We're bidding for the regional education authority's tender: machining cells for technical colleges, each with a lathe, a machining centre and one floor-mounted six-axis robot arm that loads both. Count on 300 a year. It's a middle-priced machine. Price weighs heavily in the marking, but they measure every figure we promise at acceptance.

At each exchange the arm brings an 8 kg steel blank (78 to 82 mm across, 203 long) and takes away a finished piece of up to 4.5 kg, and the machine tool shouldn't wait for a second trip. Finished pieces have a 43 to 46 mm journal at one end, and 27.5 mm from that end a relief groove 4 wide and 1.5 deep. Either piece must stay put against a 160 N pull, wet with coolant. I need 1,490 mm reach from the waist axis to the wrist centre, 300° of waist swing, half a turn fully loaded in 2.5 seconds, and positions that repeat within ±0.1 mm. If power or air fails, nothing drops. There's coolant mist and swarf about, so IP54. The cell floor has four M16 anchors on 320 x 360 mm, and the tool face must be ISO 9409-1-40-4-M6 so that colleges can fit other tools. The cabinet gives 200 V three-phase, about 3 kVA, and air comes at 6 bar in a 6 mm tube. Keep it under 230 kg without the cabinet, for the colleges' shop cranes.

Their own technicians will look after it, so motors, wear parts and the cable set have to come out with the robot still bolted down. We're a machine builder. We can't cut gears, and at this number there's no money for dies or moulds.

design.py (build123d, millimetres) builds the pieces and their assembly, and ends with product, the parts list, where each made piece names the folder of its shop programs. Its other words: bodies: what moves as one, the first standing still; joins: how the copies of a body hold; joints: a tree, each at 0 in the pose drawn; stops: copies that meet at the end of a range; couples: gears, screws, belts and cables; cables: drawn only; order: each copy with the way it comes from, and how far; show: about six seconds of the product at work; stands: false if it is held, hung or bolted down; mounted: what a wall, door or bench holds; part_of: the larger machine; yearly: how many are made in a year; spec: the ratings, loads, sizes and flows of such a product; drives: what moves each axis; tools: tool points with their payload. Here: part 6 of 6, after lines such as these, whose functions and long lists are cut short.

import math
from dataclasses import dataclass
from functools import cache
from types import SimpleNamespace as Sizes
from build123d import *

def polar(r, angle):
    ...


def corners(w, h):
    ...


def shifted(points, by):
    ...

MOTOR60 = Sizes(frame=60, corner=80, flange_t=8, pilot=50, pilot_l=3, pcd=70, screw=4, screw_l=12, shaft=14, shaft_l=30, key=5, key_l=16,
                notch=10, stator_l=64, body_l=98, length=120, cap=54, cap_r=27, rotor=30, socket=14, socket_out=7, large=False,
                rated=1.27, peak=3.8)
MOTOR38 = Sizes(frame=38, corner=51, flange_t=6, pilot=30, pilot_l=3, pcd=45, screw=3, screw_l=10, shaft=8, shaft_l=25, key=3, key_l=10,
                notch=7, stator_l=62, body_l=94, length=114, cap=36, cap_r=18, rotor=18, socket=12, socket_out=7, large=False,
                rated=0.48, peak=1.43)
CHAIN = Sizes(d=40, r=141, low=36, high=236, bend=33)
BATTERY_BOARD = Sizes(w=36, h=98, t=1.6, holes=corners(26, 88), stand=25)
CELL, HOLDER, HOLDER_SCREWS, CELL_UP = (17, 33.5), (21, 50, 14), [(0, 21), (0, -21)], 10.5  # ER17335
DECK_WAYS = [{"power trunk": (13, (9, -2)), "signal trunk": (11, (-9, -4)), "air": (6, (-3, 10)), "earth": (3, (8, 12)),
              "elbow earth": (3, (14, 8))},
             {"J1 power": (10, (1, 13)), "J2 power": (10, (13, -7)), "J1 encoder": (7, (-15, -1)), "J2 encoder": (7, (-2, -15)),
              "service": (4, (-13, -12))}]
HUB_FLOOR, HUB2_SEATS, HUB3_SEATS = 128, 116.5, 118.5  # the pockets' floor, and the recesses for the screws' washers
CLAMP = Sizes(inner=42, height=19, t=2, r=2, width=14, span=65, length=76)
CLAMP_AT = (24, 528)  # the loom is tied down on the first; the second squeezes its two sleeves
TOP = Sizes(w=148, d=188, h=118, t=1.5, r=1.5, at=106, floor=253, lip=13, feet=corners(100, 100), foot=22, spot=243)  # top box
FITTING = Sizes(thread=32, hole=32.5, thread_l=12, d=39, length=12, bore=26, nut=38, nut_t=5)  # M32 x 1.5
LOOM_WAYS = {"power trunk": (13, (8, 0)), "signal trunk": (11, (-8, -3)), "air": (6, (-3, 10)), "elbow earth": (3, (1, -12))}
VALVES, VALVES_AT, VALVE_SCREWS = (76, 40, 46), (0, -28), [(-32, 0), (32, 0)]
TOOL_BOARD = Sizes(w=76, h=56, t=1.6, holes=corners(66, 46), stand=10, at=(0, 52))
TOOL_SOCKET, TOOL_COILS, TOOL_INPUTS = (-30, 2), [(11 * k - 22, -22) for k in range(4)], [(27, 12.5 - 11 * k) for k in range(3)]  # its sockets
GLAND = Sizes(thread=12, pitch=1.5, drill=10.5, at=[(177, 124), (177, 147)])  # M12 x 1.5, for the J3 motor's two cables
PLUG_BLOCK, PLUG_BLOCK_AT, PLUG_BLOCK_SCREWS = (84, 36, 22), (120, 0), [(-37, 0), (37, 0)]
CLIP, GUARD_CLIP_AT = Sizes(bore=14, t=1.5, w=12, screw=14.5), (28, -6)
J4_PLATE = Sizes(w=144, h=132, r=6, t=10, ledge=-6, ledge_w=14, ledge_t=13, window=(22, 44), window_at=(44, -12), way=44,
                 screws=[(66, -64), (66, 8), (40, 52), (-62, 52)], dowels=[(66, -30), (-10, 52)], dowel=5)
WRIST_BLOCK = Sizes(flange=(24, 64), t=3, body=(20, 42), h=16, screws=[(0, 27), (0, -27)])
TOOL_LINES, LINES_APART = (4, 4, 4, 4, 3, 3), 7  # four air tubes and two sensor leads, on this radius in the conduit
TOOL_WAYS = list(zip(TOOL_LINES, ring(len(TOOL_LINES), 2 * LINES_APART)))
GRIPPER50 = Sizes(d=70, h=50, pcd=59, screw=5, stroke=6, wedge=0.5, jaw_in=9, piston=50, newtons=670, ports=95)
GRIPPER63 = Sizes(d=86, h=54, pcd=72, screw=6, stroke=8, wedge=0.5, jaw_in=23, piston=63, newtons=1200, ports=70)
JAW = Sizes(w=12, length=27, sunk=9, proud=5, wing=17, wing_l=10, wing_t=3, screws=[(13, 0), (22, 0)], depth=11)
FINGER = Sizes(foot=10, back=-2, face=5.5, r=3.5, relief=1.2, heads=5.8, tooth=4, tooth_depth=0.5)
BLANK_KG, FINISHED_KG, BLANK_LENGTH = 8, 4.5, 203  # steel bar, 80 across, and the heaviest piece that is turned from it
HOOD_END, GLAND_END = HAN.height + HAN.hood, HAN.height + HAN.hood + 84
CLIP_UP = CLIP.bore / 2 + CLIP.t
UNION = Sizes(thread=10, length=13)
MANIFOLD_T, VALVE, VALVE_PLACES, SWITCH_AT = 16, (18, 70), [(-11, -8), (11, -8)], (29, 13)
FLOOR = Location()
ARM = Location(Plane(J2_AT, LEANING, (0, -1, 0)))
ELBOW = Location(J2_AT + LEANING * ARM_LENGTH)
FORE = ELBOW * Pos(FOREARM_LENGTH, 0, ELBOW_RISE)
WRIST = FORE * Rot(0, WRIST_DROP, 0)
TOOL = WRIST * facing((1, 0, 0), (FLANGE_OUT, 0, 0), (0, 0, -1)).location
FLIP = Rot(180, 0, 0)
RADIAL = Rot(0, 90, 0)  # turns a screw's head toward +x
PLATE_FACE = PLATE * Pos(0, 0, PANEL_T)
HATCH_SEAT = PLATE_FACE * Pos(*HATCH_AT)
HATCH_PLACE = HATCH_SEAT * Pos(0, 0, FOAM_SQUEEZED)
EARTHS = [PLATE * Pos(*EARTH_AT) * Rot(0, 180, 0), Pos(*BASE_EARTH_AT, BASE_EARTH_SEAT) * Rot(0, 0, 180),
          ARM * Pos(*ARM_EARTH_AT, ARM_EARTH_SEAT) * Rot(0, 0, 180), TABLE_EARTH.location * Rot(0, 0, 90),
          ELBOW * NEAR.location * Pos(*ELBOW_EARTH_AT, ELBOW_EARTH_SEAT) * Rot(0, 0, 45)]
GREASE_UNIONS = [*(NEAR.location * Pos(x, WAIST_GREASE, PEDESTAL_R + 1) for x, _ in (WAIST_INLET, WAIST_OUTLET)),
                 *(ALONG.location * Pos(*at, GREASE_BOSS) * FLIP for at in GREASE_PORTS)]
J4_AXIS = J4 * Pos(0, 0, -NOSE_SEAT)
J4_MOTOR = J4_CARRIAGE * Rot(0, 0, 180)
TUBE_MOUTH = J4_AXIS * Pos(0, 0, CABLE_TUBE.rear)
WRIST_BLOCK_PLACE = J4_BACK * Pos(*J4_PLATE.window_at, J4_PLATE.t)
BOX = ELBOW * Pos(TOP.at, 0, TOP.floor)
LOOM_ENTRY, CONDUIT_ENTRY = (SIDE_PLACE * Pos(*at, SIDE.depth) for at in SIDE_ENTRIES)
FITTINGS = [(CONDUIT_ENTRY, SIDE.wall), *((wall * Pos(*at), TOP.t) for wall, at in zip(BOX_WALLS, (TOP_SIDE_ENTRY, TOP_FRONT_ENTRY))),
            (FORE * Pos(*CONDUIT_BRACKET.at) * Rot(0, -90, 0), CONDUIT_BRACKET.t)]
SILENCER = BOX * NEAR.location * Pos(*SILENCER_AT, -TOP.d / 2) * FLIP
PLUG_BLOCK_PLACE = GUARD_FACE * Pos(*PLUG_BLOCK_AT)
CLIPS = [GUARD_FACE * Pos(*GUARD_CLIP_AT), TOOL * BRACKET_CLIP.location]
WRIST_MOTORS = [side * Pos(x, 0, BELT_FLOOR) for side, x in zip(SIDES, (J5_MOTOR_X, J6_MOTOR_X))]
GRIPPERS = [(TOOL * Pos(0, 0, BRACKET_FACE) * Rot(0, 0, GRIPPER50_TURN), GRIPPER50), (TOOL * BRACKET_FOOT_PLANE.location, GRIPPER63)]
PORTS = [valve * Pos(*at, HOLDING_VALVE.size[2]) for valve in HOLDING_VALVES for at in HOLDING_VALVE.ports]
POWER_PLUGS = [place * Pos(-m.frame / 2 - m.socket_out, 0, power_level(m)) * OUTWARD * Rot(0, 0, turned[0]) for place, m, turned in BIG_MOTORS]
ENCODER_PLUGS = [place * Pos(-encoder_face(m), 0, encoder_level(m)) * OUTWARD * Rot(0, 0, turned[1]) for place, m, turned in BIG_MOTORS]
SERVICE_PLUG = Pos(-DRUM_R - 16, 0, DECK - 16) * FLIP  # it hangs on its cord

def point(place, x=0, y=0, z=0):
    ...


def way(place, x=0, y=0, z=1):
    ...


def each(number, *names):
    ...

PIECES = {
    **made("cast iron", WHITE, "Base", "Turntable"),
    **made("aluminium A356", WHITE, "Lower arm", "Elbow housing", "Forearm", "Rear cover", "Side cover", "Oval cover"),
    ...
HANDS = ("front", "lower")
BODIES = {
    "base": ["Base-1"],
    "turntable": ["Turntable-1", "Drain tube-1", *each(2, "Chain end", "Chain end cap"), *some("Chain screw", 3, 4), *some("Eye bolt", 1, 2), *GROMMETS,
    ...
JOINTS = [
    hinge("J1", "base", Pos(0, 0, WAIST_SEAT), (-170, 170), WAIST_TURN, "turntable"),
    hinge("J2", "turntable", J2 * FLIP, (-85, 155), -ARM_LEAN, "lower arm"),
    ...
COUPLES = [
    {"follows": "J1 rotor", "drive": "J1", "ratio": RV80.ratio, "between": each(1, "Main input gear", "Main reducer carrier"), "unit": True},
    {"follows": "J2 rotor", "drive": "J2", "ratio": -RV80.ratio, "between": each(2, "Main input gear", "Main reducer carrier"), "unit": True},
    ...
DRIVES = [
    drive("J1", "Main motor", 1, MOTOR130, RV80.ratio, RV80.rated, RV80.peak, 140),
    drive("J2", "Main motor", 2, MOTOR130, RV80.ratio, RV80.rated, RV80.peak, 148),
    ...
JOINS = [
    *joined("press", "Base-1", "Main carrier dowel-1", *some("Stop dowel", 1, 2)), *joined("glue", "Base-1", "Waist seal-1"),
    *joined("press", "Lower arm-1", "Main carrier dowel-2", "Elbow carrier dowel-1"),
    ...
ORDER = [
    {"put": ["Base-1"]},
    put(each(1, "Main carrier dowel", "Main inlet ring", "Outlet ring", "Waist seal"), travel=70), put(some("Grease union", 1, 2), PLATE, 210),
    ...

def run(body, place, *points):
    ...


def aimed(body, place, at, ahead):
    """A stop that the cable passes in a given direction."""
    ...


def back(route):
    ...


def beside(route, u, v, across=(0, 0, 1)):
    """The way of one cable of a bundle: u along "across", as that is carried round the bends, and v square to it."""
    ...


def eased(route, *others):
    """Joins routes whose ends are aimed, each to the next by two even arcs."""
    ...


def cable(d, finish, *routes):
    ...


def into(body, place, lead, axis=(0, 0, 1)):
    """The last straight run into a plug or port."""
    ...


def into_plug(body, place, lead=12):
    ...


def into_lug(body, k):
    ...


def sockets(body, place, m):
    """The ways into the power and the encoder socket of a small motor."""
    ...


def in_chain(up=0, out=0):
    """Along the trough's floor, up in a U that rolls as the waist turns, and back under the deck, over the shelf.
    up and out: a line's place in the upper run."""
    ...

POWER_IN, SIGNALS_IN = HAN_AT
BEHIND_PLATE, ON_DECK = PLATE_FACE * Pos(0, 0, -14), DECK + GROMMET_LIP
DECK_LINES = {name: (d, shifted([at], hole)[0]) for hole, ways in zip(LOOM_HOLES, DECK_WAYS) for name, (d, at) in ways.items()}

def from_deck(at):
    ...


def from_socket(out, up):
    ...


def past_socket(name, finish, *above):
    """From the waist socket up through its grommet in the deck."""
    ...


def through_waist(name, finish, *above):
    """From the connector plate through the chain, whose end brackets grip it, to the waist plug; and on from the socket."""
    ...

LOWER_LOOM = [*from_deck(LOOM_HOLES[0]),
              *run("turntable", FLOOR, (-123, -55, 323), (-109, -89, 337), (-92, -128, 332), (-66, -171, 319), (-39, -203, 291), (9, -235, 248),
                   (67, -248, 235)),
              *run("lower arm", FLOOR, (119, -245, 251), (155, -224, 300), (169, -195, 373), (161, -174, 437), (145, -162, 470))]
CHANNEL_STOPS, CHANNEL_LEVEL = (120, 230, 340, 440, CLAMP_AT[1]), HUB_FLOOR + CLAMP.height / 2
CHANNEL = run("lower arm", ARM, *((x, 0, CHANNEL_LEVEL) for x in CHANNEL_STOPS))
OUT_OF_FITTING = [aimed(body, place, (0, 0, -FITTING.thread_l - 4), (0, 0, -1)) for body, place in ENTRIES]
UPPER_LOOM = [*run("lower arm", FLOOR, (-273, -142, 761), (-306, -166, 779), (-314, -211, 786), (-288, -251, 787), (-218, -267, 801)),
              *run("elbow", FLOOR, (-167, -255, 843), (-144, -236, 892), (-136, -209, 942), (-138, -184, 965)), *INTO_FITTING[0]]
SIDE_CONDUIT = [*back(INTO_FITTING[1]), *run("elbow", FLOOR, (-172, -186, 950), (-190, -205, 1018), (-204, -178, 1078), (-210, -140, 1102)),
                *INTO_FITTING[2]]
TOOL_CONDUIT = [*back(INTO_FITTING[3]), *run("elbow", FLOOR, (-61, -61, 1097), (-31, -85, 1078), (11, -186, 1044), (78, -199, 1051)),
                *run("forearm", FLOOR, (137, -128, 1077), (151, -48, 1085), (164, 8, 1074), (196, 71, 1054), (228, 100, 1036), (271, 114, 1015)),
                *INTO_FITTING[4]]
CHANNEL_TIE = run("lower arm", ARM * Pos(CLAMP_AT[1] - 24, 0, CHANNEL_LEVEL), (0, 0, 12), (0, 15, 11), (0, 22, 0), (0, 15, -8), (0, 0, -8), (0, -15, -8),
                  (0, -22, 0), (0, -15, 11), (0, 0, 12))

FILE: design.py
LOOM_TIE = run("lower arm", ARM * Pos(CLAMP_AT[0], 0, HUB_FLOOR + CLAMP.height), (3, 20, 50), (15, 32, 43), (20, 37, 24), (19, 25, 4), (12, 15, -4),
               (-12, 5, -4), (-19, 1, 6), (-16, 1, 26), (-9, 8, 43), (2, 19, 50))


def in_lower_loom(name):
    return beside(LOWER_LOOM, *DECK_WAYS[0][name][1], (1, 0, 0))[1:]


def up_the_arm(name, side):
    """One of the four lines to the elbow, on its side of the channel; it enters by its hole in the loom's insert."""
    return [*in_lower_loom(name), *run("lower arm", ARM, *((x, side, CHANNEL_LEVEL) for x in CHANNEL_STOPS)),
            *back(beside(back(UPPER_LOOM + OUT_OF_FITTING[0]), *LOOM_WAYS[name][1], way(LOOM_ENTRY, 1, 0, 0)))]


def up_to_box(u):
    return beside(back(OUT_OF_FITTING[1]) + SIDE_CONDUIT + OUT_OF_FITTING[2], u, 0, (1, 0, 0))


def at_block(x, y):
    """Into a plug on the block's face, behind the side cover."""
    return into("elbow", PLUG_BLOCK_PLACE * Pos(x, y, PLUG_BLOCK[2]), 16)


def under_block(x):
    return aimed("elbow", PLUG_BLOCK_PLACE, (x, -PLUG_BLOCK[1] / 2, PLUG_BLOCK[2] / 2), (0, -1, 0))


def to_elbow_motor(k):
    """From the block, under the guard, ahead of the J4 motor's way out, and through a gland."""
    (x, z), (start, dip) = GLAND.at[k], ((36, (170, -6, 124)), (22, (160, -10, 134)))[k]
    return [*eased(under_block(start), aimed("elbow", ELBOW, dip, (0.3, 1, 0)), aimed("elbow", ELBOW, (x, 60, z), (0, 1, 0))),
            *aimed("elbow", ELBOW, (x, 104, z), (0, 1, 0))]


def at_wrist_block(level):
    return aimed("elbow", WRIST_BLOCK_PLACE, (-2, 3, level), (0, 0, 1))


def to_wrist_block(u, v):
    """From the plug block's rear end through the clip to the block in the J4 plate."""
    return beside([*aimed("elbow", PLUG_BLOCK_PLACE, (-PLUG_BLOCK[0] / 2, GUARD_CLIP_AT[1], CLIP_UP), (-1, 0, 0)),
                   *aimed("elbow", CLIPS[0], (-CLIP.w / 2, 0, CLIP_UP), (-1, 0, 0)), *at_wrist_block(-J4_PLATE.t)], u, v)


def to_wrist(u, v):
    """From that block round into the cable tube, and along the forearm's neck."""
    way_in = eased(at_wrist_block(WRIST_BLOCK.h), aimed("elbow", TUBE_MOUTH, (0, 0, -2), (0, 0, 1)))
    return beside(way_in + run("elbow", J4_AXIS, (0, 0, 0), (0, 0, 100)) + run("forearm", FORE, (-420, 0, 0), (-380, 0, 0), (-335, 0, 0)), u, v)


COIL = Sizes(at=(20, -17), r=32, first=119, last=103, bundle=4.3)  # the tool's lines lie in one turn beside the far cover, which is the wrist's slack


def to_gripper(k, end, *via):
    """One of the four air tubes and two sensor leads in the tool conduit; the insert holds it at one end of the coil, and a clip at the other."""
    start = back(OUT_OF_FITTING[3]) + TOOL_CONDUIT[:-1]
    hole = TOOL_WAYS[k][1]
    coil = []
    for quarter in range(5):
        (x, z), (ahead_x, ahead_z) = shifted([polar(COIL.r, 90 - 90 * quarter)], COIL.at)[0], polar(1, -90 * quarter)
        coil += aimed("forearm", FORE, (x, COIL.first + (COIL.last - COIL.first) * quarter / 4, z), (ahead_x, -0.08, ahead_z))
    coil += [*run("wrist", WRIST, (58, 92, 14)), *(aimed("tool", CLIPS[1], (x, 0, CLIP_UP), (1, 0, 0))[0] for x in (-CLIP.w / 2, CLIP.w / 2))]
    through = [aimed("forearm", FITTINGS[3][0], (*hole, z), (0, 0, -1))[0] for z in (FITTING.length, -FITTING.thread_l - 2)]
    return [*beside(start, *polar(LINES_APART, 60 * k)), *through, *beside(coil, *polar(COIL.bundle, -60 * k)), *run("tool", TOOL, *via),
            *into("tool", end, 8)]


def tie(route, k, r):
    return [beside(route, *polar(r, angle), (1, 0, 0))[k] for angle in range(0, 361, 45)]


BOARD_TOP = BOX * Pos(*TOOL_BOARD.at, TOOL_BOARD.stand + TOOL_BOARD.t)
VALVE_BLOCK = BOX * Pos(*VALVES_AT, TOP.t)
BATTERY_TOP = HATCH_SEAT * FLIP * Pos(0, 0, BATTERY_BOARD.stand + BATTERY_BOARD.t)
J4_SOCKETS, J5_SOCKETS, J6_SOCKETS = sockets("elbow", J4_MOTOR, MOTOR60), *(sockets("forearm", place, MOTOR38) for place in WRIST_MOTORS)
SENSORS = [place * Rot(0, 0, 30) * Pos(g.d / 2 - 2, 0, level) * RADIAL for (place, g), level in zip(GRIPPERS, (30, 20))]
# It dips between the waist motor and the gusset, so that the lower arm passes over it at J2's rear limit
WAIST_POWER = [*from_deck(DECK_LINES["J1 power"][1]),
               *run("turntable", FLOOR, (-90, 106, 331), (-48, 116, 352), (18, 98, 372), (58, 40, 405), (60, -15, 410), (54, -71, 382),
                    (39, -102, 371), (5, -145, 368), (-62, -178, 360), (-122, -166, 349), (-152, -112, 332)),
               *into_plug("turntable", POWER_PLUGS[0], 25)]

WAIST_ENCODER = [*from_deck(DECK_LINES["J1 encoder"][1]),
                 *run("turntable", FLOOR, (-123, 104, 318), (-138, 130, 338), (-166, 130, 355), (-176, 103, 368), (-162, 78, 373), (-136, 71, 373)),
                 *into_plug("turntable", ENCODER_PLUGS[0], 20)]
BLACK, GREY, POWER_LEAD, SIGNAL_LEAD, AIR_TUBE = "black rubber", "#b4b4b2 plastic", "#26262a plastic", "#303034 plastic", "#1c1c1e plastic"
EARTH_WIRE = "#7fae2a plastic"

# Rails, all from the control cabinet, whose stop circuit takes the power from the drives and lets the brakes close:
#   motors    200 V three-phase, one fused servo amplifier each; left connector. Peak 22 A for J1 and J2 and 15 A for J3, on its nine 40 A
#             contacts; 8.5 A for J4 and 4 A for J5 and J6, on nine of its twelve 10 A contacts
#   earth     from the left connector's frame to a stud on the plate and one in the base, and by the waist plug to one each on the turntable, the
#             lower arm and the elbow housing; in each power cable to its motor, and by the wrist motors' zinc-plated plates to the forearm
#   brakes    24 V, 2.6 A in all, from each amplifier's brake relay; 7 contacts of the right connector, then a pair in each power cable;
#             4 more for the service plug
#   encoders  5 V, 0.6 A in all, and serial data to each amplifier; 3.6 V from the battery board while the cabinet is off; 16 contacts, right
#   tool      24 V, 0.3 A; four outputs for the valves' coils, and inputs for two clamping sensors and the pressure switch, by the tool board;
#             9 contacts, right. The valves stay as they are without power.
#   air       6 bar, from the inlet on the connector plate to the valves in the top box, and out by the silencer in its wall. If the air fails or
#             a tube bursts, the holding valve on each gripper keeps its piston's air in, and the pressure switch stops the robot.
# Every line parts at the waist plug. J1 and J2 have cables of their own; those of J3 to J6 and of the tool part from two trunks at the plug
# block in the elbow.
CABLES = [
    # floor conduits, energy chain, looms and conduits
    cable(32, BLACK, run("base", PLATE_FACE * Pos(*POWER_IN), (0, 0, GLAND_END)),
          run("base", FLOOR, (18, -605, 74), (74, -689, 48), (188, -760, 18))),
    cable(32, BLACK, run("base", PLATE_FACE * Pos(*SIGNALS_IN), (0, 0, GLAND_END)),
          run("base", FLOOR, (79, -583, 80), (131, -661, 58), (235, -705, 18))),
    cable(CHAIN.d, "black plastic", in_chain()),  # bought by the metre, and drawn without its links
    cable(46, GREY, LOWER_LOOM), cable(34, "#8c8c8a plastic", UPPER_LOOM), cable(33, BLACK, SIDE_CONDUIT), cable(33, BLACK, TOOL_CONDUIT),
    *(cable(20, "#77746f plastic", beside(CHANNEL, side, 0, way(ARM, 0, 1, 0))) for side in (10, -10)),
    cable(20, BLACK, WAIST_POWER), cable(20, BLACK, WAIST_ENCODER),
    cable(42, "#3a3c3a plastic", run("turntable", FLOOR, (-126, 128, 329), (-173, 130, 360))),
    # J1 and J2: power and brake, encoder
    *through_waist("J1 power", POWER_LEAD, WAIST_POWER[1:]), *through_waist("J1 encoder", SIGNAL_LEAD, WAIST_ENCODER[1:]),
    *through_waist("J2 power", POWER_LEAD, run("turntable", FLOOR, (-77, 86, 321), (-36, 102, 329), (26, 108, 324), (68, 112, 312), (110, 135, 303)),
                   into_plug("turntable", POWER_PLUGS[1])),
    *through_waist("J2 encoder", SIGNAL_LEAD, run("turntable", FLOOR, (-96, 76, 322), (-66, 104, 340), (-36, 148, 334), (6, 181, 326), (60, 196, 325)),
                   into_plug("turntable", ENCODER_PLUGS[1])),
    *through_waist("service", SIGNAL_LEAD, run("turntable", FLOOR, (-123, 65, 309), (-140, 42, 314), (-165, 12, 312), (-192, 0, 300)),
                   into("turntable", SERVICE_PLUG, 8, (0, 0, -1))),
    # trunks and air line to the elbow
    *through_waist("power trunk", POWER_LEAD, up_the_arm("power trunk", 10), at_block(25, 10)),
    *through_waist("signal trunk", SIGNAL_LEAD, up_the_arm("signal trunk", -14), at_block(9, 10)),
    *through_waist("air", AIR_TUBE, up_the_arm("air", -5), run("elbow", ELBOW, (141, -103, 197), (137, -94, 178), (129, -102, 162)), up_to_box(5),
                   run("elbow", BOX, (-30, -45, 80), (-29, -19, 52)), into("elbow", VALVE_BLOCK * Pos(-29, 14, MANIFOLD_T), 12)),
    # J3 to J6: power and brake, encoder
    cable(7, POWER_LEAD, to_elbow_motor(0), run("elbow", ELBOW, (166, 165, 116), (138, 215, 72)), into_plug("elbow", POWER_PLUGS[2])),
    cable(6, SIGNAL_LEAD, to_elbow_motor(1), run("elbow", ELBOW, (168, 195, 134), (134, 256, 76)), into_plug("elbow", ENCODER_PLUGS[2])),
    cable(6, POWER_LEAD, under_block(-34), run("elbow", ELBOW, (80, -31, 137)), J4_SOCKETS[0]),
    cable(5, SIGNAL_LEAD, under_block(-17), run("elbow", ELBOW, (103, -31, 137)), J4_SOCKETS[1]),
    *(cable(5, lead, to_wrist_block(*at)) for lead, at in zip((POWER_LEAD, SIGNAL_LEAD) * 2, corners(5, 5))),
    cable(5, POWER_LEAD, to_wrist(2.5, 2.5), run("forearm", FORE, (-290, 2, 16), (-245, 12, 31), (-212, 18, 24), (-198, 18, 6)), J5_SOCKETS[0]),
    cable(5, SIGNAL_LEAD, to_wrist(2.5, -2.5), run("forearm", FORE, (-290, 12, 14), (-245, 34, 31), (-210, 44, 24), (-196, 44, 6)), J5_SOCKETS[1]),
    cable(5, POWER_LEAD, to_wrist(-2.5, -2.5), run("forearm", FORE, (-298, -10, -2)), J6_SOCKETS[0]),
    cable(5, SIGNAL_LEAD, to_wrist(-2.5, 2.5), run("forearm", FORE, (-300, -16, -4), (-282, -38, -2)), J6_SOCKETS[1]),
    # tool board, valves, grippers
    cable(6, SIGNAL_LEAD, back(at_block(-8, -11)), up_to_box(-5), run("elbow", BOX, (-40, -40, 88), (-34, 30, 72)),
          into("elbow", BOARD_TOP * Pos(*TOOL_SOCKET), 25)),
    *(cable(3, SIGNAL_LEAD, back(into("elbow", BOARD_TOP * Pos(*socket), 16)), run("elbow", VALVE_BLOCK, *via),
            into("elbow", VALVE_BLOCK * Pos(x, y + end * (VALVE[1] / 2 - 5), VALVES[2]), 8))
      for socket, (x, y), end, via in zip(TOOL_COILS, sorted(2 * VALVE_PLACES), (-1, 1, -1, 1), (
          [(-23, 42, 58), (-22, -24, 64)], [(-11, 40, 66)], [(0, 42, 58), (1, -24, 64)], [(11, 40, 66)]))),
    cable(3, SIGNAL_LEAD, back(into("elbow", BOARD_TOP * Pos(*TOOL_INPUTS[2]), 20)), run("elbow", VALVE_BLOCK, (28, 38, 68)),
          into("elbow", VALVE_BLOCK * Pos(*SWITCH_AT, VALVES[2]), 8)),
    cable(6, AIR_TUBE, back(into("elbow", VALVE_BLOCK * Pos(-VALVES[0] / 2, 0, MANIFOLD_T / 2), 6, (-1, 0, 0))),
          run("elbow", BOX, (-59, -20, 14), (-63, 4, 28)), into("elbow", SILENCER * Pos(0, 0, -16), 30, (0, 0, -1))),
    *(cable(4, AIR_TUBE, back(into("elbow", VALVE_BLOCK * Pos(x, y, VALVES[2]), 12)), run("elbow", BOX, (x + 18, (y + VALVES_AT[1] - 55) / 2, 78)),
            to_gripper(k, port * Pos(0, 0, 16), *via))
      for k, ((x, y), port, via) in enumerate(zip([(-11, -16), (-11, 0), (11, -16), (11, 0)], PORTS, (
          [(2, 53, 29), (-32, 60, 31), (-66, 46, 25)], [(4, 50, 35), (-30, 58, 46), (-66, 46, 41)],
          [(18, 56, 30), (48, 80, 28), (74, 86, 15)], [(19, 58, 35), (54, 86, 34), (89, 88, 15)])))),
    *(cable(3, SIGNAL_LEAD, back(into("elbow", BOARD_TOP * Pos(*socket), 20)), run("elbow", BOX, (34 + 5 * k, 16, 80 - 5 * k), (38 + 5 * k, -38, 80)),
            to_gripper(4 + k, sensor, *via))
      for k, (socket, sensor, via) in enumerate(zip(TOOL_INPUTS, SENSORS, ([(8, 54, 32)], [(22, 53, 24), (52, 56, 12), (80, 40, -8)])))),
    # battery, brakes, earth, grease and ties
    *(cable(1.5, colour, run("base", HATCH_PLACE, (HOLDER[0] / 2, y, -11), (18, y, -13), (30, y - 10, -20), (34, y - 42, -32), (28, y - 36, -52),
                             (14, y - 8, -54)),
            into("base", BATTERY_TOP * Pos(x, -20), 10))  # slack, so that the cover comes off with the cell
      for colour, x, y in (("red plastic", -1.25, 19), ("black plastic", 1.25, 23))),
    cable(4, SIGNAL_LEAD, back(into("base", BATTERY_TOP * Pos(0, 22), 14)), run("base", PLATE_FACE, (-30, 14, -62), (40, 34, -55)),
          into("base", BEHIND_PLATE * Pos(*SIGNALS_IN) * Pos(6, 24), 14, (0, 0, -1))),
    cable(6, SIGNAL_LEAD, back(into("base", BEHIND_PLATE * Pos(*SIGNALS_IN) * Pos(-9, 22), 8, (0, 0, -1))), run("base", BEHIND_PLATE, (36, 26, -24)),
          into("base", BEHIND_PLATE * Pos(*POWER_IN) * Pos(10, 24), 8, (0, 0, -1))),
    cable(3, EARTH_WIRE, run("base", EARTHS[0], (0, 14, 2.5), (-1, 22, 6), (-5, 28, 24), (-18, 28, 36), (-30, 28, 28)),
          into("base", BEHIND_PLATE * Pos(*POWER_IN) * Pos(-8, 24), 3, (0, 0, -1))),
    cable(3, EARTH_WIRE, eased(back(into_lug("base", 2)), aimed("base", FLOOR, (79, -185, 44), (0, -1, 0)),
                               aimed("base", BEHIND_PLATE * Pos(*POWER_IN), (-14, -26, 0), (0, 0, 1)))),
    cable(3, EARTH_WIRE, eased(from_socket(-20, 14), aimed("turntable", FLOOR, (-56, 88, 254), (1, 0.3, 0.2)), into_lug("turntable", 4))),
    *through_waist("earth", EARTH_WIRE, in_lower_loom("earth")[:-1], run("lower arm", ARM, (14, 6, 160), (-3, 10, 146), (-12, 26, 134)),
                   into_lug("lower arm", 3)),
    past_socket("elbow earth", EARTH_WIRE, eased(up_the_arm("elbow earth", 0), into_lug("elbow", 5))),
    *(cable(6, "white plastic", aimed("base", GREASE_UNIONS[k], (0, 0, UNION.length), (0, 0, 1)), run("base", FLOOR, via),
            aimed("base", GREASE_UNIONS[k + 2], (0, 0, UNION.length), (0, 0, -1))) for k, via in enumerate(((16, -200, 114), (36, -186, 112)))),
    cable(3, "black plastic", LOOM_TIE), cable(3, "black plastic", CHANNEL_TIE),
    *(cable(2, "white plastic", tie(WAIST_POWER, k, 11)) for k in (7, 11)),
]

BLANK_CENTRE = point(GRIPPERS[0][0], 0, 0, GRIPPER50.h + JAW.proud + FINGER.foot + BLANK_LENGTH / 2)
WORK_CENTRE = point(GRIPPERS[1][0], 0, 0, GRIPPER63.h + BLANK_LENGTH / 2)
product = {
    "name": "Six-axis handling robot with a double gripper",
    "yearly": 300,
    "pieces": PIECES,
    "bodies": BODIES,
    "joins": JOINS,
    "joints": JOINTS,
    "couples": COUPLES,
    "drives": DRIVES,
    "stops": [{"joint": f"{name} gripper", "at": at, "between": each(1, f"{name.title()} piston", f"{name.title()} gripper")}
              for name, (_, g) in zip(HANDS, GRIPPERS) for at in (0, g.stroke)],
    # At each exchange both grippers are full. The wrist and the lower gripper would bear a whole blank in the finished piece's place.
    "tools": [{"on": "Front gripper-1", "at": BLANK_CENTRE, "payload_kg": BLANK_KG},
              {"on": "Lower gripper-1", "at": WORK_CENTRE, "payload_kg": FINISHED_KG}],
    "cables": CABLES,
    "order": ORDER,
    "show": [
        {"move": {"J1": -35, "J2": 90, "J3": -45, "J5": 31, "front gripper": GRIPPER50.stroke}, "seconds": 1.4},
        {"move": {"front gripper": 0}, "seconds": 0.3},
        {"move": {"J1": 140, "J2": 55, "J3": -60, "J4": 90, "J5": -60}, "seconds": 1.7},
        {"move": {"J2": 75, "J3": -70, "J6": 180, "lower gripper": GRIPPER63.stroke}, "seconds": 0.9},
        {"move": {"lower gripper": 0}, "seconds": 0.3},
        {"move": {"J1": 0, "J2": 0, "J3": 0, "J4": 0, "J5": 0, "J6": 0}, "seconds": 1.6},
    ],
    "stands": False,
    "mounted": ["Base-1"],
    "part_of": "machining cell",
    "spec": {
        "grams": 185000,
        "volts": 200, "watts": 3000,
        "ip": 54,
        "mates": [["Tool flange-1", "PCD 40"]],
        "loads": [{"on": f"{name.title()} gripper-1", "newtons": 160} for name in HANDS],  # a blank, at twice its weight
    },
}
